Surveyors, inspectors and small film crews need to carry a camera or instrument to a site by car, fly it for about ten minutes, and drive on. One person does all of it. We sell through dealers, who fit the payload and look after the craft, so worn or broken parts must come off with ordinary hand tools.

The product is a folding six-rotor drone, complete with motors, battery and flight electronics. It flies outdoors in dry weather, at 0 to 40 °C, often from dusty ground. Dealers already stock 22.2 V six-cell packs and chargers. Their payload plates have four M3 screws on a 45 mm square and draw up to 2 A at battery voltage.

Anything removed for transport goes in the lid of the case.

| Target | Value |
|---|---|
| Distance between opposite rotors | 1,250 mm |
| Payload | 2.7 kg |
| Hover with payload, on 80 % of the charge | 11 min (0.19 h) |
| Power in that hover | 1,100 W at most |
| Full thrust | at least 1.8 times the loaded weight |
| Mass with battery, without payload | 8 kg at most |
| Case, inside | 500 x 500 x 950 mm; lid 100 mm deep |
| Setting up and packing | one person, no tools, propellers left on |
| Payload face above ground | at least 200 mm |
| Upward load at any rotor | 70 N |
| Hard landing | 200 N, possibly all on one side |
| Volume | 200 a year |
| Works cost | 2,500 euros at most, for a list price near 6,000 |

The designer's answer:

**What the numbers ask for**

I plan on 9.5 kg loaded, so hover takes 9.5 x 9.81 / 6 = 15.5 N a rotor. The 1,250 mm circle puts neighbouring rotors 625 mm apart. A 21 inch (533 mm) propeller leaves 92 mm between discs. A 20 inch one would need 21/20 = 1.05 times the ideal hover power, so the power limit rules it out.

The case and the 70 N load shape the arm. With the fold pivot 158 mm from the centre, the rotor is 467 mm further out, and 70 N makes 33 N m at the pivot.

**Which way the arms fold**

| Choice | Taken | Rejected, and why |
|---|---|---|
| Fold | down 90° | Sideways: rotor centres would span at least 2 x (467 - 158) = 618 mm, however far the arms turned. Up: thrust would pull on the lock with 33 N m / 21 mm = 1.6 kN |
| Lock | sprung bar on a 6° wedge | Pin in a hole: 0.1 mm of play at 21 mm is 2.2 mm at the rotor |
| Legs | pull off whole | Left on: the side arms strike the skids at about 60° |
| Plates and tubes | aluminium, but the power limit asks for carbon arm tubes and top plate before release | Carbon throughout: lighter, but dearer, and 8 kg can be met without it |

Folding down lets thrust press the arm against a solid stop. With the blades turned along the arms, the folded body measures 436 mm across and 873 mm high, aerial included.

**A hinge without play**

A clevis between the centre plates holds each arm socket. The socket's shoulder meets the cheeks up to 21.6 mm above the pivot, so the stop carries at least 33 / 0.0216 = 1.5 kN. The clevis passes the moment to the plates as a couple of about 0.8 kN over 40.5 mm.

Behind the pivot, a 6 mm bar wedges both heels of the socket. In a 200 N landing, 9.5 kg weighs as if gravity were 21 m/s². An arm with a level weight moment of 2.3 N m then loads the bar with about 4.9 / 0.021 = 230 N. The 6° slope is below the friction angle, so this load does not push the bar out. Two millimetres of spare travel take up wear.

Two disc springs draw the socket against one cheek with 1,300 N. At a friction coefficient of 0.2 on mean radii of 4.6 and 4.0 mm, that gives 2.2 N m. An unlocked arm would then stay put or sink slowly. But the flanges contain solid lubricant, and at a coefficient of 0.1 the brake holds only 1.1 N m, so the arm could drop. The friction is to be measured before release; if it is low, the hinge needs friction washers.

**Arm tube**

At the socket's mouth the lever is 418 mm and the moment 29 N m. A 25 x 1 mm tube has 435 mm³ of section modulus, so it sees 67 MPa. A 20 x 1 mm tube would bend twice as far.

**Rotors and energy**

| Per rotor | Need | Provided |
|---|---|---|
| Torque in loaded hover | 0.525 N m at 2,590 rpm | 0.7 N m rated |
| Peak torque | 0.525 x (3,630/2,590)² = 1.03 N m at 3,630 rpm | 1.05 N m at the 25 A controller limit |
| Thrust | 15.5 N in hover | 15.5 x (3,630/2,590)² = 30.4 N |

Direct drive needs no gearbox. At 220 rpm per volt the motor gives 0.043 N m per ampere, so hover takes about 12 A. I buy the wound stators and magnets and make the turned parts around them. The shaft runs in two 5 x 13 x 4 mm bearings, and its collar holds the bell down against thrust.

Hover power is 6 x (0.525 x 271 + 23) = 990 W, plus controllers and electronics: about 1,070 W. The pieces weigh 6.9 kg and the leads about 0.25 kg, mostly 6.8 m of 14 AWG at 28 g/m. At the resulting 9.85 kg loaded, hover takes 1,070 x (9.85/9.5)^1.5 = about 1,130 W, which misses the limit. Propellers of 20 inches would spare the motors 13 W of heat but take 43 W more themselves, about 1,160 W in all. A 12 Ah pack gives 22.2 x 12 x 0.8 / 1,130 = 0.19 h. Its 180 A peak covers the 153 A that everything can draw.

**Battery, payload and legs**

The pack lies on a tray hung from four 120 mm posts and slides to balance the craft. The payload hangs under the tray. Struts leaning out 30° put the payload face 244 mm above ground and the skids 566 mm apart.

With 200 N on the middle of one skid, the strut's lever at the bracket mouth is 182 mm. That is 36 N m on 215 mm³, or 169 MPa. The bottom plate takes the leg's moment, so it is 3 mm thick against 2 mm for the top one; at equal width this cuts bending stress by 2.25. A ball lock pin holds each leg and a wing screw takes out its play.

**Processes for 200 craft a year**

The cost aim keeps moulds to two shapes, of which we need 1,200 and 800 a year. Nearly everything else we make comes from sheet, bar or tube.

| Pieces | Material | Process and what it asks |
|---|---|---|
| Centre plates, deck, motor plates | 7075-T6 | routed; rounded inside corners |
| Tray | 6061-T6 | routed; soft enough for clinched standoffs |
| Clevis, tip mount, clamp cap, leg bracket | 6061-T6 | milled |
| Arm socket | 7075-T6 | turned and milled |
| Pivot bolt | 42CrMo4 | turned from hexagon bar |
| Lock pin | stainless 303 | turned, one milled seat |
| Arm tube, skid | 6061-T6 | sawn and drilled; skid ends chamfered on the lathe |
| Strut | 7075-T6 | sawn, slotted, drilled |
| Motor base; bell | 6061-T6; 7075-T6 | turned and milled |
| Flux ring; shaft | S235; stainless 420 | turned; shaft hardened and ground |
| Controller cover; T fitting half | ASA; PA6-GF30 | moulded, 1° draft |
| Tray post; mast | 7075-T6 | turned; sawn and milled |
| Plate spacer, mast foot, antenna plate, propeller cap | 6061-T6 | turned and drilled |
| Power board; lock spring | FR4; stainless 304 | etched; coiled from wire |
| Pads, skid sleeves | foam | cut |

Propellers, controllers, flight electronics, connectors, bushes and disc springs are bought.

**Leads through a moving joint**

Each arm has two power leads and a signal lead. They run through a bushed port in the clevis, between the socket's ears and down the tube. A loop at the centre holds 19 mm of slack, of which folding takes 16 mm. The controller sits under the motor, bonded to the aluminium mount as its heat sink, so the phase leads stay short. A fused M8 socket feeds the payload.

**Building and servicing**

1. Build and balance the rotors, then close the motors.
2. Clamp the mounts to the tubes and bond on the sockets; add controllers and motors.
3. Fit brackets, posts, clevises and power board to the bottom plate.
4. Hang the arms, fit the locks and plug in the power leads.
5. Close with the top plate, then add deck, flight controller with the signal leads, tray, legs, propellers and battery.

For service, an arm slides outward once its power and signal leads are unplugged, its lock bar is drawn back and its pivot bolt is out. The tip clamp opens with screws.

**Check against the brief**

| Target | Verdict |
|---|---|
| Rotor distance | met, 1,250 mm |
| Payload, screw square, 2 A | provided for: four M3 standoffs on 45 mm, 3 A fuse; 2.7 kg to be flight tested |
| 11 min; 1,100 W | calculated 0.19 h, but about 1,130 W at the estimated 9.85 kg, which misses the limit. Before release the arm tubes (184 cm³) and top plate (76 cm³) must become carbon, which is lighter by 1.15 and 1.25 g/cm³: that saves 184 x 1.15 + 76 x 1.25 = about 307 g and leaves 1,070 x (9.54/9.5)^1.5 = about 1,080 W. This is only 2 % under the limit, and at 40 °C thinner air adds 6 x 0.525 x 271 x ((313/293)^0.5 - 1) = about 29 W, which misses it again. So more weight must go, first from the bottom plate, and the hover is to be tested with the lighter parts. The model still has all of these in aluminium |
| Full thrust | calculated 183 N on a charged pack, 1.9 times the weight; to be tested |
| Mass | estimated at 7.15 kg with leads, under the 8 kg limit but over my own budget of 6.15 kg; to be weighed |
| Case | met: body 436 x 873 mm; legs 500 x 415 mm, 68 mm deep when stacked |
| No tools | met: knobs, pins, wing screws; folding by one person to be tested |
| Payload face | met, 244 mm |
| 22.2 V six-cell packs | voltage met; dealers must be asked whether their packs fit the 75 x 224 x 39 mm space and can take a QS8 plug |
| Repair with hand tools | met for arms, motors and legs, which unscrew; bonded pieces are changed as a unit |
| 70 N at a rotor | aluminium tube at 67 MPa, against a yield strength of about 240; carbon tubes and top plate to be worked out; motor, mount, hinge and plates to be tested |
| Landing | strut 169 MPa with the load at the skid's middle, where 7075-T6 yields at about 460; a landing on one end of a skid, and the plate around the bracket, to be tested |
| Dry, dusty, 0 to 40 °C | to be tested; the motors have no seals, so their bearings must be ordered with shields |
| 200 a year | processes chosen for it |
| Works cost | not costed yet, which must be done before release; served by aluminium for most plates and tubes and only two moulded shapes; the carbon arm tubes and top plate will add to it |

These weak spots remain:
- The aluminium and the leads make the craft 16 % heavier than its budget. The carbon tubes and top plate only cut that to 11 %, so more weight must go.
- The legs must come off before folding, and the folded craft has no feet, so it is packed lying down.
- The plastic pivot flanges carry about 38 MPa under the bolt's shoulder, and their creep needs a test. If they give way, a wider steel washer must spread the load, and the clevis slot, which has only 0.2 mm to spare, must be widened for it.

The worst one must not remain: the motor feeds have no fuses, so that none can open in flight; a short in an arm is not cut off and could start a fire. Before release each feed needs a fuse that carries the controller's 25 A without opening but opens on a short; its rating has to be worked out and tested. So does its breaking capacity: with 20 mΩ in pack and leads, a short near the power board draws 25.2 / 0.02 = 1.3 kA, more than the 1 kA that common blade fuses can break. The model does not have these fuses yet.

design.py (build123d, millimetres) builds the pieces and their assembly, and ends with product, the parts list, where each made piece names the folder of its shop programs. Its other words: bodies: what moves as one, the first standing still; joins: how the copies of a body hold; joints: a tree, each at 0 in the pose drawn; after: joints that move first; holds_by: the pair that keeps a setting, or hand, or load; lifted: off the floor for this move; flexible: thin and springy; stops: copies that meet at the end of a range; springs: their two ends; cables: drawn only; order: each copy with the way it comes from, and how far; show: about six seconds of the product at work; comes_out: pulls right out; in_place: wound, tied or threaded where it sits; carries: the load of its use; yearly: how many are made in a year; spec: the ratings, loads, sizes and flows of such a product; drives: what moves each axis; tools: tool points with their payload; balances: it walks, flies, swims or balances. Part 1 of 3:

FILE: design.py
"""Folding hexacopter, 1250 mm between opposite rotors."""

from math import cos, hypot, radians, sin, sqrt, tan

from build123d import *


ARMS, FIRST_ARM, ROTOR_R = 6, 90, 625
ARM_ANGLES = [FIRST_ARM + 360 / ARMS * k for k in range(ARMS)]
BLADE_ANGLES = [7, 58, 113, 8, 53, 108]
RED_ARMS = 2
CLEAR = {2.5: 2.7, 3: 3.2, 4: 4.3}  # clearance holes
PITCH = {2.5: 0.45, 3: 0.5, 4: 0.7, 6: 1, 10: 0.75}
LEAD_IN, EDGE_BREAK, CLAMP_PLAY, SLIT, PRESS = 0.4, 0.3, 0.1, 1, 0.03

# Centre plates
PLATE_R, PLATE_GAP, LUG_BLEND, LUG_CORNER = 133, 38, 18, 3
TOP_T, BOTTOM_T = 2, 3  # the bottom plate takes the legs' moment
TOP_LUG_R, TOP_LUG_W, LUG_ROOT_R, LUG_ROOT_W = 167, 35, 120, 46
BOTTOM_LUG_R, BOTTOM_LUG_W = 154, 40
OPENING_R, TAB_R, TAB_TIP_W, TAB_ROOT_W, TAB_BLEND = 97, 75, 20, 40, 4
SPACER_R, SPACER_ANGLES = 119, (60, 120, 240, 300)
SPARE_R, SPARE_PITCH, SPARE_ANGLES = 108, 17, (60, 180, 300)  # groups of three holes for accessories
POST_D, POST_L, POST_THREAD, POST_DRILL, POST_EDGE = 6, 120, 10, 12, 0.2

# Avionics deck
DECK_T, DECK_RISE, DECK_SCREW_R = 2, 20, 84
STAR_TIP_R, STAR_VALLEY_R, STAR_CORNER = 97, 50, 2.5
DECK_SLOT = ((34, 4), (72, 2))  # radius and half width at each end
DECK_PORT_R, DECK_PORT_D, GROMMET_D, GROMMET_BORE, GROMMET_LIP = 36, 12, 16, 8, 2
PAD_T = 3
CARRIER_W, CARRIER_H, CUBE_W, CUBE_H = 44, 15, 38, 22
MAST_R, MAST_ANGLE, GNSS_D, GNSS_H = 66, 300, 68, 12
MAST_D, MAST_L = 4, 120  # sways at 27 Hz, under the rotors' 37 to 61 Hz
MAST_PLAY, MAST_SEAT, MAST_BOSS_D, MAST_BOSS_H = 0.05, 2, 11, 14
MAST_FLAT_AT, MAST_FLAT_L, MAST_FLAT_X = 8, 6, 1.5  # a set screw on a flat at each end keeps the compass facing forward
MAST_FOOT_D, MAST_FOOT_T, MAST_SCREW_R, GNSS_PLATE_D, GNSS_SCREWS, INSERT_L = 24, 5, 8.5, 34, 24, 6
RADIO_R, RADIO_ANGLE, RADIO, WHIP_AT, WHIP_L = 54, 150, (26, 16, 8), (-9, -5), 77
RECEIVER_ANGLE, RECEIVER_AT, RECEIVER = 300, (111, 17), (35, 24, 22)
AERIAL_R, AERIAL_ANGLE, AERIAL_BLOCK, AERIAL_SCREWS, AERIAL_PORT, AERIAL_WELL = 104, 120, (10, 26, 10), 19, 8, (5.5, 7)
AERIAL_TUBE, AERIAL_SPLAY, AERIAL_ROOT = (4, 2.4, 70), 45, 4  # outside, bore and length; two, at right angles under the plate
SWITCH_ANGLE, SWITCH_AT, SWITCH, SWITCH_STEM = 60, (122, 12), (16, 10, 8), 12

# Power distribution
BOARD_AF, BOARD_T, BOARD_RISE, BOARD_CORNER = 84, 2, 10, 4
BOARD_SCREW_R, BOARD_SCREW_ANGLES = 41, (0, 120, 240)
FEED_R, FEED_ANGLE, POLE_PITCH, FEED_HOLE = 36, 60, 13, 4.4
XT30_W, XT30_H, XT30_BODY, XT30_NOSE, XT30_PLUG, XT30_PITCH = 10, 5, 9, 6, 13, 5  # XT30 connector
XT30_PIN_R, XT30_HOLE, PLUG_GRIP = 34.6, 1.9, 0.04
INLET_R, INLET_ANGLE = 105, 70
INLET_W, INLET_T, INLET_UP, INLET_DOWN, INLET_NOSE, INLET_GRIP = 27, 13, 11, 8, 12, 16  # QS8 connector, with 8 mm contacts
INLET_SCREWS, INLET_FLANGE = 37, (45, 16, 3)
PAYLOAD_OUTLET, PAYLOAD_PORT_R, PAYLOAD_PORT_ANGLE = (-13, -21), 66, 240
M8_THREAD, M8_HOLE, M8_FRONT, M8_TAIL, M8_FLANGE, M8_NUT = 10, 10.2, 8, 7, (13, 2), (12, 2.5)  # M8 panel socket, A-coded

# Battery and tray
BATTERY, BATTERY_PAD = (75, 224, 39), (70, 130, 4)
WRAP_LIP, WRAP_T, BALANCE_PLUG, BALANCE_AT = 5, 1, (6, 20, 8), (66, 84, 28)
POST_X, POST_Y, TRAY_T, TRAY_W, TRAY_EAR = 50, 70, 2, 98, 7
STRAP_Y, STRAP_W, STRAP_T, STRAP_SLOT = 48, 20, 1.5, 4
TRAY_WINDOW, TRAY_WINDOW_Y = (50, 24), 48
PAYLOAD_SQUARE, STANDOFF_D, STANDOFF_L, STANDOFF_THREAD = 45, 4.2, 8, 4  # the payload hangs on four M3 standoffs, clear of the straps

# Legs
LEG_X, LEG_SPLAY, LEG_L = 78, 30, 410
LEG_D, LEG_WALL, SKID_L, FOAM_D, FOAM_L, FOAM_GRIP = 18, 1, 500, 34, 152, 0.6
BRACKET_X, BRACKET_W, BRACKET_T, BRACKET_BLEND = (-27, 36), 44, 7, 6.5
BRACKET_SCREWS = [(x, y) for x in (-21, 30) for y in (-17, 17)]
BOSS_W, BOSS_SEAT, BOSS_MOUTH, BOSS_CROSS = 24, 12, 46, 30  # along the strut
BOSS_EAR, BOSS_EAR_FROM, BOSS_PINCH = 19.5, 31, (-14.5, -39.5)
BOSS_SAW_D, BOSS_SAW_AT = 50, (-31, -37)
LEG_PIN_D, LEG_PIN_HOLE, LEG_PIN_GRIP, LEG_PIN_TIP = 5, 5.1, 30, 6  # ball lock pin 5 x 30
LEG_PIN_SHOULDER, LEG_PIN_HANDLE, LEG_PIN_BUTTON = (9, 2), (32, 12, 13), (6, 5.5, 2, 4.7)  # the button's diameter, length, depth at rest and pocket
PIN_PAD_W = LEG_PIN_GRIP - 0.5
TEE_SLEEVE_D, TEE_SLEEVE_L, TEE_SOCKET_D, TEE_H, TEE_COLLAR_D, TEE_COLLAR_L = 24, 36, 23, 44, 26, 14
TEE_SEAT, TEE_GAP, TEE_EAR_T, DRAFT = 12, 0.6, 4.5, 1
TEE_EARS = [(17.5, 37, 12), (16, 16.5, 9)]  # across, up the strut, width
TEE_KEY_W, TEE_KEY_L, TEE_KEY_AT, TEE_KEY_H, KEY_HOLE = 3, 12, 14, 1.5, 3.2

# Heights
SKID_Z = FOAM_D / 2
UNDER_Z = SKID_Z + LEG_L * cos(radians(LEG_SPLAY))
FLOOR_Z = UNDER_Z + BOTTOM_T
ARM_Z = FLOOR_Z + PLATE_GAP / 2
ROOF_Z = FLOOR_Z + PLATE_GAP
DECK_Z = ROOF_Z + TOP_T + DECK_RISE
CARRIER_Z = DECK_Z + DECK_T + PAD_T
BOARD_Z = FLOOR_Z + BOARD_RISE
TRAY_Z = UNDER_Z - POST_L
BATTERY_Z = TRAY_Z + BATTERY_PAD[2]

# Arm hinge, from the pivot: x along the arm, z up
ARM_D, ARM_WALL, ARM_L = 25, 1, 406
PIVOT_R, PIVOT_H, PIVOT_D, FOLD = 158, 8, 6, 90
AXIS_H = PLATE_GAP / 2 - PIVOT_H
CLEVIS_W, CLEVIS_BACK, STOP_X, STOP_FROM = 35, -38, 8.5, 6
CLEVIS_SCREWS = [(x, y) for x in (-33, -11) for y in (-13, 13)]
CLEVIS_THREAD, CLEVIS_DRILL = 10.5, 12.5
CLEVIS_WINDOW, CLEVIS_WINDOW_X, CLEVIS_SLOT_X, CLEVIS_PORT, PORT_H = (21, 13, 4.5), -18, -23, 16, 15
BUSH_D, BUSH_BORE, BUSH_L, BUSH_FLANGE, BARB_AT, BARB = 15.8, 13, 9, (19, 1.5), 6.2, 0.6
TONGUE_W, EAR_R, TONGUE_BOSS_R, TONGUE_BLEND = 16, 15, 6.5, 3.2
CHANNEL_W, CHANNEL_CORNER, CHANNEL_SAW_D, CHANNEL_ARC = 9, 4, 45, 120
PIVOT_BUSH_D, PIVOT_BUSH_L, PIVOT_FLANGE_D, PIVOT_FLANGE_T, HINGE_PLAY = 8, 8, 12, 1, 0.2  # flanged bush 6 x 8 x 8
SLOT_W = TONGUE_W + 2 * PIVOT_FLANGE_T + HINGE_PLAY
SLEEVE_D, SLEEVE_END, SLEEVE_SEAT = 28, 49, 13
CROSS_X, CROSS_PIN_D, CROSS_PIN_GRIP = 34, 3, 0.1
PASSAGE_D, PASSAGE_END, BOND_GAP = 12, 8, 0.1
SLEEVE_TOP, BELLY_Z = AXIS_H + SLEEVE_D / 2, AXIS_H - SLEEVE_D / 2

# Pivot brake. The bolt slides in the right cheek, and disc springs draw the tongue against the left one
# with 1300 N. The bushes' flanges then hold 2.2 N m, just under the 2.3 N m of the level arm's weight
JOURNAL_D, JOURNAL_L, PIVOT_L, PIVOT_THREAD, PIVOT_PLAY = 10, 7, 38, 11, 0.04
PIVOT_HEAD_AF, PIVOT_HEAD_T, HEAD_SLOT_W, HEAD_SLOT_DEPTH, HEAD_SLOT_X = 11, 3, 11.2, 2, -3
PIVOT_WASHER = (14, 6.4, 1.2)
DISC_OD, DISC_ID, DISC_T, DISC_CONE, DISCS = 12.5, 6.2, 0.7, 0.08, 2  # DIN 2093 A, nested; the free cone is 0.3 high

# Fold lock. A sprung bar runs up the sloping heels of both ears and wedges the arm against its stop,
# so it takes up play and wear. Folded, the same heels meet the stop pin
LOCK_X, LOCK_H, LOCK_D, LOCK_PLAY, LOCK_TRAVEL, LOCK_RESERVE = -21, 2, 6, 0.1, 5.5, 2
LOCK_L, LOCK_DRILL, LOCK_THREAD, KNOB_D, KNOB_T, KNOB_THREAD = CLEVIS_W + 0.4, 9, 7, 12, 2.5, 6
HEEL_L, HEEL_SLOPE, HEEL_TIP, HEEL_RAMP_X, HEEL_RAMP_R = 23, 6, 1, -15, 25
HEEL_FACE = LOCK_H * cos(radians(HEEL_SLOPE)) - LOCK_X * sin(radians(HEEL_SLOPE)) - LOCK_D / 2
STOP_PIN_D, STOP_PIN_R = 5, 20.5
SPRING_D, SPRING_WIRE, SPRING_COILS, SPRING_FREE, SPRING_WELL_D, SPRING_WELL_X, SPRING_SEAT = 4.5, 0.5, 11, 20, 4.8, -36.5, 1
SPRING_L = LOCK_X - SPRING_SEAT - SPRING_WELL_X

# Tip mount, from the point where the arm's axis meets the rotor's
TUBE_END = PIVOT_R + SLEEVE_SEAT + ARM_L - ROTOR_R
MOUNT_W, PLATFORM_T, NOSE_X, SHOULDER_X, NOSE_CORNER, BOX_X = 40, 6, 35, 26, 5, -42
CLAMP_X, CLAMP_L, CLAMP_D, CLAMP_GAP, CLAMP_BLEND = -62.5, 28, 32, 0.8, 4.5
SPOT_D, SPOT_DEPTH = 6.6, 0.4
CAP_EAR, SADDLE_EAR, WAIST_R, WAIST_DEPTH, CAP_SPOT_D = 4.4, 6, 6, 2.5, 5
CLAMP_SCREWS = [(CLAMP_X + x, y) for x in (-10, 10) for y in (-17, 17)]
SADDLE_X = CLAMP_X - CLAMP_L / 2
KEY_SEAT = CLAMP_D / 2 - SPOT_DEPTH
WINDOW_END, WINDOW_W, WINDOW_CORNER, THROAT_D, THROAT_END = 20, 25, 4.5, 21, -38
WINDOW_FLOOR, LEAD_PORT = 2, (11, 18)  # the floor is the controller's heat sink
MOTOR_PLATE_T, SHAFT_OPENING = 2, 12
MOTOR_PLATE_SCREWS = [(-28, -16), (-28, 16), (24, -12), (24, 12)]
COVER_H, COVER_WALL, COVER_EDGE = 15, 1.5, 1
COVER_SCREWS = [(-37, -15.5), (-37, 15.5), (29, 0)]
COVER_BOSS_D, COVER_WELL_D, COVER_SEAT, SPIGOT_D, SPIGOT_H, SPIGOT_HOLE, SPIGOT_DEPTH = 8.4, 5.2, 3, 4.8, 1, 5.2, 1.2
NOTCH_W, NOTCH_H, NOTCH_LEAN, VENTS, VENT_PITCH, VENT_SLOT = 14, 11, 5, 5, 9, (32, 3)
ESC, ESC_X, VENT_X = (40, 25, 7), -13, -6
MR30_W, MR30_H, MR30_X = 13.5, 5.4, -22  # MR30 motor connector
ESC_Z = -PLATFORM_T / 2 - ESC[2]
MR30_Z = ESC_Z - MR30_H / 2

# Motor, from the underside of its base
MOTOR_D, MOTOR_H, BASE_D, BASE_T = 46, 28.5, 42, 4
MOTOR_PCD, MOTOR_PCD_MAX = 25, 30  # four M3 on 25, the usual face of this motor class
STEM_D, STEM_STEP_D, STEM_BORE = 17, 19, 11
LEAD_R, LEAD_SLOT, LEAD_PITCH, LINER_WALL, LINER_OUT = 16, (7.2, 15.8, 2.5), 4, 0.6, 0.5  # the lined slot passes the MR30 plug
STATOR_D, STACK_Z, STACK_H, TEETH, TOOTH_W, GLUE_GAP = 41, 6.5, 16, 18, 2.2, 0.04
COIL_R, COIL_OVER, COIL_GAP = (11.5, 19.3), 1.5, 0.3
STACK_TOP = STACK_Z + STACK_H
BEARING_OD, BEARING_W, RACE_D, SHAFT_D = 13, 4, 7.6, 5  # 695 bearing
CLIP_D, CLIP_OD, CLIP_T, GROOVE_W = 4, 9, 0.7, 0.75  # DIN 6799
BEARING_SEAT = BEARING_OD + GLUE_GAP / 2
MAGNET_ID, RING_ID, RING_Z = 41.5, 43.3, 4.6
WEB_Z, WEB_T, BELL_EDGE, HUB_D = 24.8, 2, 1.2, 18
SPIGOT_ID, HUB_Z, RACE_BOSS_D = MAGNET_ID, 23.2, 7
SPOKES, SPOKE_W, BELL_WINDOW_R, BELL_CORNER = 6, 3, (11, 20), 2.2
COLLAR_D, COLLAR_T, COLLAR_PLAY, SHIM_T, SHAFT_TAIL = 6.5, 1, 0.2, 0.5, 2.5
PILOT_D, PILOT_L, PILOT_PLAY, PROP_SCREWS = 4, 6.5, 0.04, 12  # 4 mm pilot and two M3 at 12, the usual propeller face

# Propeller, bought, 21 x 13 inches. Rows: radius, chord, blade angle, thickness
PROP_HUB_D, PROP_HUB_T, PROP_CAP_D, PROP_CAP_T = 28, 5, 22, 2
CAMBER, CAMBER_FROM = 0.25, (20, 50)  # share of the thickness moved to the back, and the radii over which it grows
BLADE_EDGE = 0.3
BLADE = [(10, 19, 0, 4.5), (20, 23, 10, 4.5), (35, 29, 27, 4.5), (50, 36, 36, 4.3), (70, 41, 36, 4), (90, 42, 31, 3.7), (110, 41, 26, 3.5),
         (130, 39, 22, 3.2), (158, 35, 19, 2.9), (185, 30, 16, 2.6), (213, 24, 14, 2.2), (240, 17, 13, 1.8), (257, 12, 12, 1.5), (267, 8, 12, 1.3)]
AEROFOIL = [(0.05, 0.5), (0.15, 0.85), (0.3, 1), (0.5, 0.9), (0.75, 0.52)]  # share of the chord, share of the thickness

UP, DOWN = (Align.CENTER, Align.CENTER, Align.MIN), (Align.CENTER, Align.CENTER, Align.MAX)
BELOW, LEFT, RIGHT = Rot(180, 0, 0), Rot(90, 0, 0), Rot(-90, 0, 0)  # a screw's head toward -z, -y, +y


def polar(r, angle, side=0):
    a = radians(angle)
    return r * cos(a) - side * sin(a), r * sin(a) + side * cos(a)


def corners(sketch, test):
    return [v for v in sketch.vertices() if test(v.X, v.Y)]


def rims(part, radius):
    return [e for e in part.edges().filter_by(GeomType.CIRCLE) if abs(e.radius - radius) < 1e-4]


def side_plane(y=0):
    """A plane across the hinge axis, with x along the arm and z up; its normal is -y."""
    return Plane.XZ.offset(-y)


LUG_HOLES = [polar(PIVOT_R + x, a, y) for a in ARM_ANGLES for x, y in CLEVIS_SCREWS]
SPACER_HOLES = [polar(SPACER_R, a) for a in SPACER_ANGLES]
DECK_HOLES = [polar(DECK_SCREW_R, a) for a in ARM_ANGLES]
DECK_PORTS = [(-DECK_PORT_R, 0), (DECK_PORT_R, 0)]
POST_HOLES = [(x, y) for x in (-POST_X, POST_X) for y in (-POST_Y, POST_Y)]
BOARD_HOLES = [polar(BOARD_SCREW_R, a) for a in BOARD_SCREW_ANGLES]
INLET_HOLES = [polar(INLET_R, INLET_ANGLE, s * INLET_SCREWS / 2) for s in (-1, 1)]
SPARE_HOLES = [polar(SPARE_R, a, s * SPARE_PITCH / 2) for a in SPARE_ANGLES for s in (-1, 1)] + [polar(SPACER_R, a) for a in SPARE_ANGLES if a not in SPACER_ANGLES]
MAST_AT, AERIAL_AT, PAYLOAD_PORT = polar(MAST_R, MAST_ANGLE), polar(AERIAL_R, AERIAL_ANGLE), polar(PAYLOAD_PORT_R, PAYLOAD_PORT_ANGLE)
FOOT_HOLES = [polar(MAST_SCREW_R, a) for a in (30, 150, 270)]
MAST_HOLES = [(MAST_AT[0] + x, MAST_AT[1] + y) for x, y in FOOT_HOLES]
GNSS_HOLES = [(-GNSS_SCREWS / 2, 0), (GNSS_SCREWS / 2, 0)]
AERIAL_HOLES = [polar(AERIAL_R, AERIAL_ANGLE, s * AERIAL_SCREWS / 2) for s in (-1, 1)]
STOP_PIN = polar(-STOP_PIN_R, HEEL_SLOPE - FOLD, HEEL_FACE + STOP_PIN_D / 2)
LEG_HOLES = [(s * (LEG_X + x), s * y) for s in (1, -1) for x, y in BRACKET_SCREWS]
PAYLOAD_HOLES = [(x * PAYLOAD_SQUARE / 2, y * PAYLOAD_SQUARE / 2) for x in (-1, 1) for y in (-1, 1)]
MOTOR_HOLES = [polar(MOTOR_PCD / 2, a) for a in (45, 135, 225, 315)]
PROP_HOLES = [(-PROP_SCREWS / 2, 0), (PROP_SCREWS / 2, 0)]
TEE_HOLES = [(s * x, y) for x, y, width in TEE_EARS for s in (-1, 1)]
TOP_HOLES = LUG_HOLES + SPACER_HOLES + DECK_HOLES + SPARE_HOLES
BOTTOM_HOLES = LUG_HOLES + SPACER_HOLES + POST_HOLES + BOARD_HOLES + INLET_HOLES + MAST_HOLES + AERIAL_HOLES


# ---------------------------------------------------------------- plates

def lugged_disc(lug_r, tip_w):
    with BuildSketch() as disc:
        Circle(PLATE_R)
        with PolarLocations(0, ARMS, FIRST_ARM):
            Polygon((LUG_ROOT_R, -LUG_ROOT_W / 2), (lug_r, -tip_w / 2), (lug_r, tip_w / 2), (LUG_ROOT_R, LUG_ROOT_W / 2), align=None)
        tips = hypot(lug_r, tip_w / 2)
        fillet(corners(disc, lambda x, y: abs(hypot(x, y) - tips) < 0.01), LUG_CORNER)
        fillet(corners(disc, lambda x, y: abs(hypot(x, y) - PLATE_R) < 0.01 and abs(y) > 1), LUG_BLEND)
    return disc.sketch


def top_opening():
    with BuildSketch() as opening:
        Circle(OPENING_R)
        with PolarLocations(0, ARMS, FIRST_ARM):
            Polygon((TAB_R, -TAB_TIP_W / 2), (OPENING_R, -TAB_ROOT_W / 2), (OPENING_R, TAB_ROOT_W / 2), (TAB_R, TAB_TIP_W / 2), align=None, mode=Mode.SUBTRACT)
        fillet(corners(opening, lambda x, y: abs(y) > 1), TAB_BLEND)
    return opening.sketch


def make_top_plate():
    with BuildPart() as plate:
        extrude(lugged_disc(TOP_LUG_R, TOP_LUG_W), TOP_T)
        extrude(top_opening(), TOP_T, mode=Mode.SUBTRACT)
        chamfer(plate.faces().filter_by(Plane.XY).edges(), EDGE_BREAK)
        with Locations(*TOP_HOLES):
            Hole(CLEAR[3] / 2)
    return plate.part


def inlet_cutout():
    with BuildSketch() as cutout:
        with PolarLocations(INLET_R, 1, INLET_ANGLE):
            RectangleRounded(INLET_T + 0.6, INLET_W + 0.6, 2.2)
    return cutout.sketch


def make_bottom_plate():
    with BuildPart() as plate:
        extrude(lugged_disc(BOTTOM_LUG_R, BOTTOM_LUG_W), BOTTOM_T)
        chamfer(plate.faces().filter_by(Plane.XY).edges(), EDGE_BREAK)
        extrude(inlet_cutout(), BOTTOM_T, mode=Mode.SUBTRACT)
        with Locations(*BOTTOM_HOLES):
            Hole(CLEAR[3] / 2)
        with Locations(*LEG_HOLES):
            Hole(CLEAR[4] / 2)
        with Locations(AERIAL_AT):
            Hole(AERIAL_PORT / 2)
        with Locations(PAYLOAD_PORT):
            Hole(M8_HOLE / 2)
    return plate.part


def deck_outline():
    with BuildSketch() as star:
        Polygon(*[p for a in ARM_ANGLES for p in (polar(STAR_TIP_R, a), polar(STAR_VALLEY_R, a + 180 / ARMS))], align=None)
        fillet(star.vertices(), STAR_CORNER)
    return star.sketch


def deck_slots():
    (r0, w0), (r1, w1) = DECK_SLOT
    lean = (w0 - w1) / (r1 - r0)
    rise = sqrt(1 - lean**2)
    with BuildSketch() as slots:
        with PolarLocations(0, ARMS, FIRST_ARM):
            Polygon((r0 + w0 * lean, -w0 * rise), (r1 + w1 * lean, -w1 * rise), (r1 + w1 * lean, w1 * rise), (r0 + w0 * lean, w0 * rise), align=None)
        for r, w in DECK_SLOT:
            with PolarLocations(r, ARMS, FIRST_ARM):
                Circle(w)
    return slots.sketch


def make_deck():
    with BuildPart() as deck:
        extrude(deck_outline(), DECK_T)
        extrude(deck_slots(), DECK_T, mode=Mode.SUBTRACT)
        with Locations(*DECK_HOLES):
            Hole(CLEAR[3] / 2)
        with Locations(*DECK_PORTS):
            Hole(DECK_PORT_D / 2)
    return deck.part


def tray_outline():
    with BuildSketch() as tray:
        Rectangle(TRAY_W, 2 * POST_Y)
        with Locations(*POST_HOLES):
            Circle(TRAY_EAR)
        fillet(corners(tray, lambda x, y: abs(abs(x) - TRAY_W / 2) < 0.01 or abs(abs(y) - POST_Y) < 0.01 and abs(x) < POST_X), TAB_BLEND)
    return tray.sketch


def tray_windows():
    with BuildSketch() as windows:
        with GridLocations(BATTERY[0] + STRAP_T, 2 * STRAP_Y, 2, 2):
            SlotCenterToCenter(STRAP_W, STRAP_SLOT, rotation=90)
        with GridLocations(0, 2 * TRAY_WINDOW_Y, 1, 2):
            RectangleRounded(*TRAY_WINDOW, 5)
    return windows.sketch


def make_tray():
    with BuildPart() as tray:
        extrude(tray_outline(), TRAY_T)
        extrude(tray_windows(), TRAY_T, mode=Mode.SUBTRACT)
        with Locations(*POST_HOLES):
            Hole(CLEAR[3] / 2)
        with Locations(*PAYLOAD_HOLES):
            Hole(STANDOFF_D / 2)
    return tray.part


def mast_collar(flange_d, flange_t, holes, hole_d):
    """A flange with a socket for the mast; the set screw is on the +y side."""
    bore = (MAST_D + MAST_PLAY) / 2
    with BuildPart() as collar:
        Cylinder(flange_d / 2, flange_t, align=UP)
        Cylinder(MAST_BOSS_D / 2, MAST_BOSS_H, align=UP)
        with Locations((0, 0, MAST_BOSS_H)):
            Hole(bore, MAST_BOSS_H - MAST_SEAT)
        chamfer([max(rims(collar, r), key=lambda e: e.arc_center.Z) for r in (bore, MAST_BOSS_D / 2, flange_d / 2)], EDGE_BREAK)
        with Locations(Pos(0, 0, MAST_SEAT + MAST_FLAT_AT) * RIGHT):
            Cylinder(3 / 2, MAST_BOSS_D, align=UP, mode=Mode.SUBTRACT)
        with Locations(*holes):
            Hole(hole_d / 2)
    return collar.part


def make_mast_foot():
    return mast_collar(MAST_FOOT_D, MAST_FOOT_T, FOOT_HOLES, 3)


def make_antenna_plate():
    return mast_collar(GNSS_PLATE_D, MAST_SEAT, GNSS_HOLES, CLEAR[3])


MAST_FLATS = (MAST_FLAT_AT, MAST_L - MAST_FLAT_AT)


def make_mast():
    with BuildPart() as mast:
        Cylinder(MAST_D / 2, MAST_L, align=UP)
        with Locations(*[(0, MAST_FLAT_X, z) for z in MAST_FLATS]):
            Box(MAST_D, MAST_D, MAST_FLAT_L, align=(Align.CENTER, Align.MIN, Align.CENTER), mode=Mode.SUBTRACT)
    return mast.part


def pillar(diameter, length, drilled):
    with BuildPart() as post:
        Cylinder(diameter / 2, length, align=UP)
        chamfer(post.edges().filter_by(GeomType.CIRCLE), POST_EDGE)
        with Locations((0, 0, 0), (0, 0, length - drilled)):
            Cylinder(3 / 2, drilled, align=UP, mode=Mode.SUBTRACT)
    return post.part


def make_post():
    return pillar(POST_D, POST_L, POST_DRILL)


def make_plate_spacer():
    return pillar(POST_D, PLATE_GAP, POST_DRILL)


def pad_outline(width, length):
    with BuildSketch() as outline:
        RectangleRounded(width, length, 3)
    return outline.sketch


def make_battery_pad():
    with BuildPart() as pad:
        extrude(pad_outline(*BATTERY_PAD[:2]), BATTERY_PAD[2])
    return pad.part


def make_damping_pad():
    with BuildPart() as pad:
        extrude(pad_outline(CARRIER_W, CARRIER_W), PAD_T)
    return pad.part


def board_outline():
    with BuildSketch() as outline:
        RegularPolygon(BOARD_AF / 2, ARMS, major_radius=False)
        fillet(outline.vertices(), BOARD_CORNER)
    return outline.sketch


def make_power_board():
    with BuildPart() as board:
        extrude(board_outline(), BOARD_T)
        with Locations(*BOARD_HOLES):
            Hole(CLEAR[3] / 2)
        with PolarLocations(FEED_R, 1, FEED_ANGLE), GridLocations(0, POLE_PITCH, 1, 2):
            Hole(FEED_HOLE / 2)
        with PolarLocations(XT30_PIN_R, ARMS, FIRST_ARM), GridLocations(0, XT30_PITCH, 1, 2):
            Hole(XT30_HOLE / 2)
    return board.part


# ---------------------------------------------------------------- arm hinge

def clevis_side():
    top = PLATE_GAP - PIVOT_H
    with BuildSketch() as side:
        with BuildLine():
            Polyline((PIVOT_H, 0), (STOP_X, STOP_FROM), (STOP_X, top), (CLEVIS_BACK, top), (CLEVIS_BACK, -PIVOT_H), (0, -PIVOT_H))
            CenterArc((0, 0), PIVOT_H, -90, 90)
        make_face()
    return side.sketch


def clevis_window():
    with BuildSketch() as window:
        with Locations((CLEVIS_WINDOW_X, PORT_H)):
            RectangleRounded(*CLEVIS_WINDOW)
    return window.sketch


def clevis_slot():
    """The play lies on the right, since the tongue is drawn against the left cheek."""
    with BuildSketch() as slot:
        SlotCenterPoint((0, HINGE_PLAY / 2), (CLEVIS_SLOT_X, HINGE_PLAY / 2), SLOT_W)
    return slot.sketch


def lock_track():
    with BuildSketch() as track:
        with Locations((LOCK_X + (LOCK_RESERVE - LOCK_TRAVEL) / 2, LOCK_H)):
            SlotCenterToCenter(LOCK_RESERVE + LOCK_TRAVEL, LOCK_D + LOCK_PLAY)
    return track.sketch


def head_slot():
    """Keeps the pivot bolt from turning with the arm."""
    with BuildSketch() as slot:
        SlotCenterPoint((STOP_X, 0), (HEAD_SLOT_X, 0), HEAD_SLOT_W)
    return slot.sketch


def make_clevis():
    cheek, top, stop_hole = CLEVIS_W / 2, PLATE_GAP - PIVOT_H, (STOP_PIN_D - PRESS) / 2
    with BuildPart() as clevis:
        extrude(side_plane() * clevis_side(), cheek, both=True)
        extrude(clevis_slot(), PLATE_GAP, both=True, mode=Mode.SUBTRACT)
        chamfer([e for e in clevis.edges().group_by(Axis.Z)[-1] if abs(e.center().Y) < SLOT_W / 2 + HINGE_PLAY and e.center().X > CLEVIS_BACK + 1], LEAD_IN)
        extrude(side_plane() * clevis_window(), CLEVIS_W, both=True, mode=Mode.SUBTRACT)
        extrude(side_plane() * lock_track(), CLEVIS_W, both=True, mode=Mode.SUBTRACT)
        extrude(side_plane(cheek) * head_slot(), HEAD_SLOT_DEPTH, mode=Mode.SUBTRACT)
        with Locations(side_plane(cheek) * BELOW):
            CounterBoreHole(PIVOT_D / 2, JOURNAL_D / 2, cheek)
        with Locations(side_plane() * Pos(*STOP_PIN)):
            Hole(stop_hole)
        chamfer([max(rims(clevis, r), key=lambda e: e.arc_center.Y) for r in (JOURNAL_D / 2, stop_hole)] + [min(rims(clevis, PIVOT_D / 2), key=lambda e: e.arc_center.Y)], LEAD_IN)
        for diameter, start, height in ((CLEVIS_PORT, CLEVIS_BACK, PORT_H), (SPRING_WELL_D, SPRING_WELL_X, LOCK_H)):  # cable port, and well of the lock's spring
            with BuildSketch(Plane.YZ.offset(start)):
                with Locations((0, height)):
                    Circle(diameter / 2)
            extrude(amount=CLEVIS_SLOT_X - start, mode=Mode.SUBTRACT)
        with Locations(*[(x, y, z) for x, y in CLEVIS_SCREWS for z in (-PIVOT_H, top - CLEVIS_DRILL)]):
            Cylinder(3 / 2, CLEVIS_DRILL, align=UP, mode=Mode.SUBTRACT)
    return clevis.part


def tongue_side():
    """The ear with its heel and the pivot's boss, run on along the sleeve. The curved ramp under the heel pushes the lock back as the arm is raised."""
    root = polar(-sqrt(EAR_R**2 - HEEL_FACE**2), HEEL_SLOPE, HEEL_FACE)
    tip, foot = polar(-HEEL_L, HEEL_SLOPE, HEEL_FACE - HEEL_TIP), (HEEL_RAMP_X, -TONGUE_BOSS_R)
    with BuildSketch() as side:
        with BuildLine():
            Polyline(root, polar(-HEEL_L, HEEL_SLOPE, HEEL_FACE), tip)
            RadiusArc(foot, tip, HEEL_RAMP_R)
            Polyline(foot, (0, -TONGUE_BOSS_R), (0, BELLY_Z), (SLEEVE_END, BELLY_Z), (SLEEVE_END, SLEEVE_TOP), (STOP_X, SLEEVE_TOP), (STOP_X, EAR_R), (0, EAR_R))
            RadiusArc(root, (0, EAR_R), EAR_R)
        make_face()
        Circle(TONGUE_BOSS_R)
        blended = [root, (STOP_X, EAR_R), foot, (sqrt(TONGUE_BOSS_R**2 - BELLY_Z**2), BELLY_Z)]
        fillet(corners(side, lambda x, z: any(hypot(x - p[0], z - p[1]) < 0.01 for p in blended)), TONGUE_BLEND)
    return side.sketch


def make_arm_socket():
    bore = (ARM_D + BOND_GAP) / 2
    with BuildPart() as socket:
        with BuildSketch(side_plane()):  # tongue
            add(tongue_side())
            split(bisect_by=Plane.YZ.offset(STOP_X), keep=Keep.BOTTOM)
            Circle(PIVOT_BUSH_D / 2, mode=Mode.SUBTRACT)
        extrude(amount=TONGUE_W / 2, both=True)
        chamfer(rims(socket, PIVOT_BUSH_D / 2), LEAD_IN)
        with BuildSketch(side_plane()):  # the cable channel runs round the boss, which carries the brake's force from ear to ear
            SlotArc(CenterArc((0, 0), TONGUE_BOSS_R + CHANNEL_SAW_D / 2, 180 - CHANNEL_ARC / 2, CHANNEL_ARC, mode=Mode.PRIVATE), CHANNEL_SAW_D)
        extrude(amount=CHANNEL_W / 2, both=True, mode=Mode.SUBTRACT)
        with BuildSketch(Plane.YZ.offset(STOP_X)):
            with Locations((0, TONGUE_BOSS_R)):
                RectangleRounded(CHANNEL_W, SLEEVE_D, CHANNEL_CORNER, align=(Align.CENTER, Align.MIN))
        extrude(amount=-EAR_R, mode=Mode.SUBTRACT)
        for radius, start, mode in ((SLEEVE_D / 2, STOP_X, Mode.ADD), (bore, SLEEVE_SEAT, Mode.SUBTRACT), (PASSAGE_D / 2, PASSAGE_END, Mode.SUBTRACT)):
            with BuildSketch(Plane.YZ.offset(start)):
                with Locations((0, AXIS_H)):
                    Circle(radius)
            extrude(amount=SLEEVE_END - start, mode=mode)
        chamfer([e for e in rims(socket, bore) + rims(socket, SLEEVE_D / 2) if e.arc_center.X > SLEEVE_END - 0.01], LEAD_IN)
        with Locations(side_plane() * Pos(CROSS_X, AXIS_H)):
            Hole(CROSS_PIN_D / 2)
    return socket.part


def make_pivot_bolt():
    """From the shoulder that presses on the right bush."""
    with BuildPart() as bolt:
        Cylinder((PIVOT_D - PIVOT_PLAY) / 2, PIVOT_L, align=DOWN)
        chamfer(bolt.edges().sort_by(Axis.Z)[0], 0.7 * PITCH[PIVOT_D])
        Cylinder((JOURNAL_D - PIVOT_PLAY) / 2, JOURNAL_L, align=UP)
        chamfer(min(rims(bolt, (JOURNAL_D - PIVOT_PLAY) / 2), key=lambda e: e.arc_center.Z), EDGE_BREAK)
        with BuildSketch(Plane.XY.offset(JOURNAL_L)):
            RegularPolygon(PIVOT_HEAD_AF / 2, 6, major_radius=False)
        extrude(amount=PIVOT_HEAD_T)
    return bolt.part


def make_lock_pin():
    with BuildPart() as pin:
        add(pillar(LOCK_D, LOCK_L, LOCK_DRILL))
        with Locations(Pos(-SPRING_SEAT, 0, LOCK_L / 2) * Rot(0, -90, 0)):  # seat of the spring
            Cylinder(SPRING_WELL_D / 2, LOCK_D, align=UP, mode=Mode.SUBTRACT)
    return pin.part


def ring(outside, bore, length, edge=0):
    with BuildPart() as part:
        Cylinder(outside / 2, length, align=UP)
        if edge:
            chamfer(part.edges().filter_by(GeomType.CIRCLE), edge)
        Hole(bore / 2)
    return part.part


def make_lock_spring():
    return ring(SPRING_D, SPRING_D - 2 * SPRING_WIRE, SPRING_L)


ARM_CROSS_AT = CROSS_X - SLEEVE_SEAT
ARM_KEY_AT = ARM_L + CLAMP_X - TUBE_END


def make_arm_tube():
    with BuildPart() as tube:
        with BuildSketch(Plane.YZ):
            Circle(ARM_D / 2)
            Circle(ARM_D / 2 - ARM_WALL, mode=Mode.SUBTRACT)
        extrude(amount=ARM_L)
        with Locations(side_plane() * Pos(ARM_CROSS_AT, 0)):  # cross pin and key screw set the motor upright
            Hole(KEY_HOLE / 2)
        with Locations((ARM_KEY_AT, 0, ARM_D / 2)):
            Hole(KEY_HOLE / 2, ARM_D / 2)
    return tube.part


# ---------------------------------------------------------------- tip mount

def tip_outline(start, corner=0):
    """The mount's plan from x = start to its pointed nose."""
    half = MOUNT_W / 2
    with BuildSketch() as plan:
        Polygon((start, -half), (SHOULDER_X, -half), (NOSE_X, 0), (SHOULDER_X, half), (start, half), align=None)
        fillet(corners(plan, lambda x, y: x > 0), NOSE_CORNER)
        if corner:
            fillet(corners(plan, lambda x, y: x < 0), corner)
    return plan.sketch


def waists():
    with BuildSketch() as scallops:
        with Locations(*[(CLAMP_X, s * (MOUNT_W / 2 + WAIST_R - WAIST_DEPTH)) for s in (-1, 1)]):
            Circle(WAIST_R)
    return scallops.sketch


def clamp_section(ear):
    """Half of the tube clamp, drawn above the tube's axis: a half round with two ears."""
    with BuildSketch() as section:
        Circle(CLAMP_D / 2)
        Rectangle(MOUNT_W, 2 * ear)
        split(bisect_by=Plane.XZ.offset(-CLAMP_GAP / 2), keep=Keep.BOTTOM)
        fillet(corners(section, lambda y, z: abs(z - ear) < 0.01 and abs(y) < CLAMP_D / 2), CLAMP_BLEND)
    return section.sketch


def mount_window():
    with BuildSketch() as window:
        with Locations((BOX_X, 0)):
            RectangleRounded(WINDOW_END - BOX_X, WINDOW_W, WINDOW_CORNER, align=(Align.MIN, Align.CENTER))
    return window.sketch


def lead_port():
    with BuildSketch() as port:
        with Locations((WINDOW_END, 0)):
            RectangleRounded(*LEAD_PORT, WINDOW_CORNER, align=(Align.MAX, Align.CENTER))
    return port.sketch


def make_mount():
    with BuildPart() as mount:
        extrude(tip_outline(TUBE_END), PLATFORM_T / 2, both=True)
        extrude(Plane.YZ.offset(SADDLE_X) * Rot(0, 0, 180) * clamp_section(SADDLE_EAR), BOX_X - SADDLE_X)
        extrude(waists(), CLAMP_D, both=True, mode=Mode.SUBTRACT)
        extrude(Plane.XY.offset(WINDOW_FLOOR - PLATFORM_T / 2) * mount_window(), PLATFORM_T, mode=Mode.SUBTRACT)
        extrude(lead_port(), PLATFORM_T, both=True, mode=Mode.SUBTRACT)
        for diameter, end in ((ARM_D + CLAMP_PLAY, TUBE_END), (THROAT_D, THROAT_END)):  # the tube's bed, and the cables' way past its shoulder
            with BuildSketch(Plane.YZ.offset(SADDLE_X)):
                Circle(diameter / 2)
            extrude(amount=end - SADDLE_X, mode=Mode.SUBTRACT)
        with Locations(*CLAMP_SCREWS, *COVER_SCREWS):
            Hole(2.5 / 2)
        with Locations(*MOTOR_PLATE_SCREWS):
            Hole(3 / 2)
        with Locations(*[(x, y, -PLATFORM_T / 2) for x, y in COVER_SCREWS]):
            Cylinder(SPIGOT_HOLE / 2, SPIGOT_DEPTH, align=UP, mode=Mode.SUBTRACT)
    return mount.part


def make_clamp_cap():
    with BuildPart() as cap:
        extrude(Plane.YZ.offset(SADDLE_X) * clamp_section(CAP_EAR), CLAMP_L)
        with BuildSketch(Plane.YZ.offset(SADDLE_X)):
            Circle((ARM_D + CLAMP_PLAY) / 2)
        extrude(amount=CLAMP_L, mode=Mode.SUBTRACT)
        extrude(waists(), CLAMP_D, mode=Mode.SUBTRACT)
        with Locations(*[(x, y, CLAMP_D / 2) for x, y in CLAMP_SCREWS]):
            CounterBoreHole(CLEAR[2.5] / 2, CAP_SPOT_D / 2, CLAMP_D / 2 - CAP_EAR)
        with Locations((CLAMP_X, 0, CLAMP_D / 2)):
            CounterBoreHole(3 / 2, SPOT_D / 2, SPOT_DEPTH)
    return cap.part


def cover_outside():
    with BuildPart() as outside:
        extrude(tip_outline(BOX_X, 2.5), -COVER_H, taper=DRAFT)
        chamfer(outside.edges().group_by(Axis.Z)[0], COVER_EDGE)
    return outside.part


def cover_wells():
    """What the outer half of the mould forms: the screws' wells and the vents."""
    with BuildPart() as wells:
        with Locations(*[(x, y, -COVER_SEAT) for x, y in COVER_SCREWS]):
            Cone(COVER_WELL_D / 2 + COVER_H * tan(radians(DRAFT)), COVER_WELL_D / 2, COVER_H, align=DOWN)
        with BuildSketch(Plane.XY.offset(COVER_WALL - COVER_H)):
            with Locations((VENT_X, 0)), GridLocations(VENT_PITCH, 0, VENTS, 1):
                SlotOverall(*VENT_SLOT, rotation=90)
        extrude(amount=-2 * COVER_WALL)
    return wells.part


def cable_notch():
    """Its flanks lean enough for the halves of the mould to shut on them."""
    with BuildSketch(Plane.YZ.offset(BOX_X)) as notch:
        Trapezoid(NOTCH_W, NOTCH_H, 90 - NOTCH_LEAN, rotation=180, align=(Align.CENTER, Align.MIN))
    return notch.sketch


def make_cover():
    depth, flare = COVER_H - COVER_WALL, tan(radians(DRAFT))
    with BuildPart() as cover:
        add(cover_outside())
        with BuildSketch():
            offset(tip_outline(BOX_X, 2.5), -COVER_WALL)
        extrude(amount=-depth, taper=DRAFT, mode=Mode.SUBTRACT)
        fillet(cover.faces().filter_by(Plane.XY).sort_by(Axis.Z)[1].edges(), COVER_WALL / 3)
        with Locations(*COVER_SCREWS):
            Cone(COVER_BOSS_D / 2 + depth * flare, COVER_BOSS_D / 2, depth, align=DOWN)
        with BuildSketch():  # the nose's boss runs into the wall
            with Locations(COVER_SCREWS[-1]):
                Rectangle(COVER_BOSS_D, COVER_BOSS_D + 0.2, align=(Align.MIN, Align.CENTER))
        extrude(amount=-depth, taper=-DRAFT)
        add(cover_outside(), mode=Mode.INTERSECT)
        with Locations(*COVER_SCREWS):
            Cylinder(SPIGOT_D / 2, SPIGOT_H, align=UP)
        with BuildSketch(Plane.XY.offset(-COVER_SEAT)):
            with Locations(*COVER_SCREWS):
                Circle(CLEAR[2.5] / 2)
        extrude(amount=COVER_SEAT + SPIGOT_H, taper=-DRAFT, mode=Mode.SUBTRACT)
        add(cover_wells(), mode=Mode.SUBTRACT)
        extrude(cable_notch(), 2 * COVER_WALL, mode=Mode.SUBTRACT)
    return cover.part


def lead_slot(inset=0):
    width, length, corner = LEAD_SLOT
    with BuildSketch() as slot:
        with Locations((LEAD_R, 0)):
            RectangleRounded(width - 2 * inset, length - 2 * inset, corner - inset)
    return slot.sketch


def air_notches():
    """Open to the rim, so that the bell draws outside air in under the coils. One also takes the leads."""
    with BuildSketch() as notches:
        with PolarLocations(LEAD_R - LEAD_SLOT[0] / 2, 4):
            RectangleRounded(BASE_D / 3, *LEAD_SLOT[1:], align=(Align.MIN, Align.CENTER))
    return notches.sketch


def motor_plate_openings():
    with BuildSketch() as openings:
        Circle(SHAFT_OPENING / 2)
        add(lead_slot())
        with PolarLocations((MOTOR_PCD + MOTOR_PCD_MAX) / 4, 4, 45):
            SlotCenterToCenter((MOTOR_PCD_MAX - MOTOR_PCD) / 2, CLEAR[3])
    return openings.sketch


def make_motor_plate():
    with BuildPart() as plate:
        extrude(tip_outline(BOX_X, LUG_CORNER), MOTOR_PLATE_T)
        extrude(motor_plate_openings(), MOTOR_PLATE_T, mode=Mode.SUBTRACT)
        with Locations(*MOTOR_PLATE_SCREWS):
            Hole(CLEAR[3] / 2)
    return plate.part


# ---------------------------------------------------------------- motor and propeller

def make_motor_base():
    with BuildPart() as base:
        Cylinder(BASE_D / 2, BASE_T, align=UP)
        Cylinder(STEM_STEP_D / 2, STACK_Z, align=UP)
        Cylinder((STEM_D - GLUE_GAP) / 2, STACK_TOP, align=UP)
        Hole(STEM_BORE / 2)
        with Locations((0, 0, 0), (0, 0, STACK_TOP - BEARING_W)):
            Cylinder(BEARING_SEAT / 2, BEARING_W, align=UP, mode=Mode.SUBTRACT)
        ends = [e for e in rims(base, BEARING_SEAT / 2) + rims(base, (STEM_D - GLUE_GAP) / 2) if not 0.01 < e.arc_center.Z < STACK_TOP - 0.01]
        chamfer(ends + rims(base, BASE_D / 2), LEAD_IN)
        extrude(air_notches(), BASE_T, mode=Mode.SUBTRACT)
        with Locations(*MOTOR_HOLES):
            Hole(3 / 2)
    return base.part


def bell_windows():
    with BuildSketch() as windows:
        Circle(BELL_WINDOW_R[1])
        Circle(BELL_WINDOW_R[0], mode=Mode.SUBTRACT)
        with PolarLocations(MOTOR_D / 4, SPOKES):
            Rectangle(MOTOR_D / 2, SPOKE_W, mode=Mode.SUBTRACT)
        fillet(windows.vertices(), BELL_CORNER)
    return windows.sketch


COLLAR_Z = MOTOR_H - COLLAR_T - COLLAR_PLAY


def make_bell():
    spigot, top = (RING_ID - GLUE_GAP) / 2, WEB_Z + WEB_T
    with BuildPart() as bell:
        with BuildSketch(Plane.XZ):
            Polygon((SHAFT_D / 2, STACK_TOP), (RACE_BOSS_D / 2, STACK_TOP), (RACE_BOSS_D / 2, HUB_Z), (HUB_D / 2, HUB_Z), (HUB_D / 2, WEB_Z),
                    (SPIGOT_ID / 2, WEB_Z), (SPIGOT_ID / 2, STACK_TOP), (spigot - LEAD_IN, STACK_TOP), (spigot, STACK_TOP + LEAD_IN), (spigot, WEB_Z),
                    (MOTOR_D / 2, WEB_Z), (MOTOR_D / 2, top - BELL_EDGE), (MOTOR_D / 2 - BELL_EDGE, top), (HUB_D / 2, top), (HUB_D / 2, MOTOR_H),
                    ((COLLAR_D + COLLAR_PLAY) / 2, MOTOR_H), ((COLLAR_D + COLLAR_PLAY) / 2, COLLAR_Z), (SHAFT_D / 2 + EDGE_BREAK, COLLAR_Z),
                    (SHAFT_D / 2, COLLAR_Z - EDGE_BREAK), align=None)
        revolve(axis=Axis.Z)
        extrude(bell_windows(), MOTOR_H, mode=Mode.SUBTRACT)
        with Locations(*PROP_HOLES):
            Hole(3 / 2)
    return bell.part


def make_flux_ring():
    with BuildPart() as flux:
        with Locations((0, 0, RING_Z)):
            Cylinder(MOTOR_D / 2, WEB_Z - RING_Z, align=UP)
        Hole(RING_ID / 2)
        chamfer(max(rims(flux, RING_ID / 2), key=lambda e: e.arc_center.Z), EDGE_BREAK)
    return flux.part


def make_motor_shaft():
    pilot = (PILOT_D - PILOT_PLAY) / 2
    with BuildPart() as shaft:
        with Locations((0, 0, -SHAFT_TAIL)):
            Cylinder(SHAFT_D / 2, STACK_TOP + SHAFT_TAIL, align=UP)
        with Locations((0, 0, COLLAR_Z)):
            Cylinder((SHAFT_D + PRESS) / 2, COLLAR_Z - STACK_TOP, align=DOWN)
            Cylinder(COLLAR_D / 2, COLLAR_T, align=UP)  # the bell hangs under this collar in flight
            Cylinder(pilot, MOTOR_H + PILOT_L - COLLAR_Z, align=UP)
        ends = shaft.edges().filter_by(GeomType.CIRCLE).sort_by(Axis.Z)
        chamfer([ends[0], ends[-1]], LEAD_IN)
        with BuildSketch(Plane.XY.offset(-SHIM_T)):
            Circle(SHAFT_D)
            Circle(CLIP_D / 2, mode=Mode.SUBTRACT)
        extrude(amount=-GROOVE_W, mode=Mode.SUBTRACT)
    return shaft.part


def blade_section(row, hand):
    """The aerofoil at one radius. The leading edge is the high one; hand 1 turns anticlockwise, seen from above."""
    r, chord, angle, thickness = row
    at = lambda share, lift: Vector(r, hand * (0.5 - share) * chord * cos(radians(angle)), (0.5 - share) * chord * sin(radians(angle)) + lift)
    edge, body = BLADE_EDGE / 2, thickness - BLADE_EDGE
    camber = CAMBER * min(max((r - CAMBER_FROM[0]) / (CAMBER_FROM[1] - CAMBER_FROM[0]), 0), 1)
    back = [at(0, edge), *[at(u, edge + (0.5 + camber) * body * t) for u, t in AEROFOIL], at(1, edge)]
    face = [at(1, -edge), *[at(u, -edge - (0.5 - camber) * body * t) for u, t in AEROFOIL[::-1]], at(0, -edge)]
    spacing = [0, *[sqrt(u) for u, t in AEROFOIL], 1]
    return Wire([Edge.make_spline(back, parameters=spacing), Edge.make_line(back[-1], face[0]),
                 Edge.make_spline(face, parameters=[1 - s for s in spacing[::-1]]), Edge.make_line(face[-1], back[0])])


def propeller(hand):
    with BuildPart() as prop:
        Cylinder(PROP_HUB_D / 2, PROP_HUB_T, rotation=(0, 0, 90))
        blade = loft([Face(blade_section(row, hand)) for row in BLADE], mode=Mode.PRIVATE)
        with PolarLocations(0, 2):
            add(blade)
        Hole(PILOT_D / 2)
        with Locations(*PROP_HOLES):
            Hole(CLEAR[3] / 2)
    return prop.part


def make_propeller_cw():
    return propeller(-1)


def make_propeller_ccw():
    # Every second rotor turns the other way, so that the torques cancel
    return propeller(1)


def make_propeller_cap():
    with BuildPart() as cap:
        Cylinder(PROP_CAP_D / 2, PROP_CAP_T, align=UP)
        chamfer(cap.edges().sort_by(Axis.Z)[-1], LEAD_IN)
        Hole(PILOT_D / 2)
        with Locations(*PROP_HOLES):
            Hole(CLEAR[3] / 2)
    return cap.part


# ---------------------------------------------------------------- legs

def on_strut(across, along):
    """x and z in the bracket of a place given across and along the strut."""
    return polar(across, LEG_SPLAY, along)

def bracket_side():
    half, lean = BOSS_W / 2, tan(radians(LEG_SPLAY))
    reach = half / cos(radians(LEG_SPLAY))
    root, flank = ((BRACKET_T * lean + s * reach, -BRACKET_T) for s in (-1, 1))
    ear_root = on_strut(-half, BOSS_EAR - half - BOSS_EAR_FROM)
    with BuildSketch() as side:
        Polygon((BRACKET_X[0], 0), (BRACKET_X[0], -BRACKET_T), root, ear_root, on_strut(-BOSS_EAR, -BOSS_EAR_FROM), on_strut(-BOSS_EAR, -BOSS_MOUTH),
                on_strut(half, -BOSS_MOUTH), flank, (BRACKET_X[1], -BRACKET_T), (BRACKET_X[1], 0), align=None)
        fillet(corners(side, lambda x, z: any(hypot(x - p[0], z - p[1]) < 0.01 for p in (root, ear_root, flank))), BRACKET_BLEND)
    return side.sketch


BOSS_SAW = [on_strut(*BOSS_SAW_AT), on_strut(BOSS_SAW_AT[0], -BOSS_MOUTH - BOSS_SAW_D / 2)]


def make_leg_bracket():
    bore = (LEG_D + CLAMP_PLAY) / 2
    with BuildPart() as bracket:
        extrude(side_plane() * bracket_side(), BOSS_W / 2, both=True)
        with Locations((BRACKET_X[0], 0, 0)):
            Box(BRACKET_X[1] - BRACKET_X[0], BRACKET_W, BRACKET_T, align=(Align.MIN, Align.CENTER, Align.MAX))
        with Locations(side_plane() * Pos(*on_strut(0, -BOSS_CROSS))):  # pads that make up the pin's grip
            Cylinder(LEG_PIN_SHOULDER[0] / 2, PIN_PAD_W)
            Hole(LEG_PIN_HOLE / 2)
        chamfer(rims(bracket, LEG_PIN_HOLE / 2), EDGE_BREAK)
        with Locations(Rot(0, -LEG_SPLAY, 0) * Pos(0, 0, -BOSS_SEAT)):
            Cylinder(bore, BOSS_MOUTH, align=DOWN, mode=Mode.SUBTRACT)
        chamfer(min(rims(bracket, bore), key=lambda e: e.arc_center.Z), LEAD_IN)
        with Locations(*BRACKET_SCREWS):
            Hole(4 / 2)
        for diameter, depth in ((4, BOSS_W), (CLEAR[4], BOSS_W / 2)):
            with BuildSketch(side_plane(-BOSS_W / 2)):
                with Locations(on_strut(*BOSS_PINCH)):
                    Circle(diameter / 2)
            extrude(amount=-depth, mode=Mode.SUBTRACT)
        with BuildSketch(side_plane()):  # the slit ends in the saw's arc
            SlotCenterPoint(BOSS_SAW[1], BOSS_SAW[0], BOSS_SAW_D)
        extrude(amount=SLIT / 2, both=True, mode=Mode.SUBTRACT)
    return bracket.part


STRUT_L = LEG_L - BOSS_SEAT - TEE_SEAT
STRUT_CROSS_AT = STRUT_L + BOSS_SEAT - BOSS_CROSS


def key_slot():
    """Closed at both ends, so that the keys of the T fitting hold the skid on as well as square."""
    with BuildSketch() as slot:
        with Locations((TEE_KEY_AT, 0)):
            SlotCenterToCenter(TEE_KEY_L - TEE_KEY_W, KEY_HOLE)
    return slot.sketch


def make_strut():
    with BuildPart() as strut:
        with BuildSketch(Plane.YZ):
            Circle(LEG_D / 2)
            Circle(LEG_D / 2 - LEG_WALL, mode=Mode.SUBTRACT)
        extrude(amount=STRUT_L)
        with Locations(side_plane() * Pos(STRUT_CROSS_AT, 0)):
            Hole(LEG_PIN_HOLE / 2)
        extrude(key_slot(), LEG_D, both=True, mode=Mode.SUBTRACT)
    return strut.part


def make_skid():
    with BuildPart() as skid:
        with BuildSketch(Plane.YZ):
            Circle(LEG_D / 2)
            Circle(LEG_D / 2 - LEG_WALL, mode=Mode.SUBTRACT)
        extrude(amount=SKID_L / 2, both=True)
        chamfer(skid.faces().filter_by(Plane.YZ).edges(), EDGE_BREAK)  # the ends lie open to the hand
        Hole(KEY_HOLE / 2)
    return skid.part


def make_foam_sleeve():
    return ring(FOAM_D, LEG_D - FOAM_GRIP, FOAM_L)


def drafted_round(plane, diameter, start, end):
    """The upper half of a cylinder along the plane's normal, whose ends lean in toward +z."""
    along = plane.z_dir
    with BuildPart() as part:
        with BuildSketch(plane.offset(start)):
            Circle(diameter / 2)
        extrude(amount=end - start)
        with BuildSketch():
            with Locations(along * (start + end) / 2):
                Rectangle(end - start, 2 * diameter, rotation=90 * along.Y)
        extrude(amount=diameter, taper=DRAFT, mode=Mode.INTERSECT)
    return part.part


ALONG_STRUT = Plane(origin=(0, 0, 0), x_dir=(1, 0, 0), z_dir=(0, 1, 0))


def tee_beds():
    """The room of the two tubes in one half of the T fitting."""
    with BuildPart() as beds:
        add(drafted_round(Plane.YZ, LEG_D, -TEE_SLEEVE_L, TEE_SLEEVE_L))
        add(drafted_round(ALONG_STRUT, LEG_D, TEE_SEAT - LEG_D / 2 * tan(radians(DRAFT)), TEE_H + TEE_SEAT))
        add(drafted_round(ALONG_STRUT, LEG_D - 2 * LEG_WALL, 0, TEE_H))  # cored out under the strut's seat
        with BuildSketch(Plane.XY.offset(LEG_D / 2 - TEE_KEY_H)):  # a pip for the skid and a key for the strut
            Circle(TEE_KEY_W / 2)
            with Locations((0, TEE_SEAT + TEE_KEY_AT)):
                SlotOverall(TEE_KEY_L, TEE_KEY_W, rotation=90)
        extrude(amount=2 * TEE_KEY_H, mode=Mode.SUBTRACT)
    return beds.part


def make_tee_half():
    """x along the skid, y up the strut, z away from the other half."""
    with BuildPart() as tee:
        add(drafted_round(Plane.YZ, TEE_SLEEVE_D, -TEE_SLEEVE_L / 2, TEE_SLEEVE_L / 2))
        add(drafted_round(ALONG_STRUT, TEE_SOCKET_D, 0, TEE_H - 1))
        add(drafted_round(ALONG_STRUT, TEE_COLLAR_D, TEE_H - TEE_COLLAR_L, TEE_H))
        with BuildSketch():
            for x, y, width in TEE_EARS:
                with Locations((0, y)):
                    SlotCenterToCenter(2 * x, width)
            x, y, width = TEE_EARS[-1]  # the lower ears run into the sleeve
            with Locations((0, y)):
                Rectangle(2 * x, width, align=(Align.CENTER, Align.MAX))
        extrude(amount=TEE_EAR_T, taper=DRAFT)
        add(tee_beds(), mode=Mode.SUBTRACT)
        split(bisect_by=Plane.XY.offset(TEE_GAP / 2))
        with Locations(*TEE_HOLES):
            Hole(CLEAR[3] / 2)
    return tee.part


# ---------------------------------------------------------------- bought parts

def make_screw(standard, d, length):
    with BuildPart() as screw:
        Cylinder(d / 2, length, align=DOWN)
        chamfer(screw.edges().sort_by(Axis.Z)[0], 0.12 * d)
        if standard == "ISO4762":
            head, top, key = {2.5: 4.5, 3: 5.5, 4: 7}[d], d, {2.5: 2, 3: 2.5, 4: 3}[d]
            Cylinder(head / 2, top, align=UP)
            chamfer(screw.edges().sort_by(Axis.Z)[-1], 0.1 * d)
        elif standard == "ISO7380":
            head, top, key = 1.9 * d, 0.55 * d, {3: 2, 4: 2.5}[d]
            with BuildSketch(Plane.XZ):
                with BuildLine():
                    rim = Polyline((0.42 * d, top), (0, top), (0, 0), (head / 2, 0), (head / 2, 0.08 * d))
                    RadiusArc(rim @ 1, rim @ 0, -d)
                make_face()
            revolve(axis=Axis.Z)
        else:
            top, key = 0, d / 2
        with BuildSketch(Plane.XY.offset(top)):
            RegularPolygon(key / 2, 6, major_radius=False)
        extrude(amount=-0.4 * d, mode=Mode.SUBTRACT)
    return screw.part


def make_lock_nut(d):
    flats, steel, height = {3: (5.5, 2.4, 4), 6: (10, 5.2, 7)}[d]
    with BuildPart() as nut:
        with BuildSketch():
            RegularPolygon(flats / 2, 6, major_radius=False)
        extrude(amount=steel)
        Cylinder(0.47 * flats, height, align=UP)
        Hole(d / 2)
    return nut.part
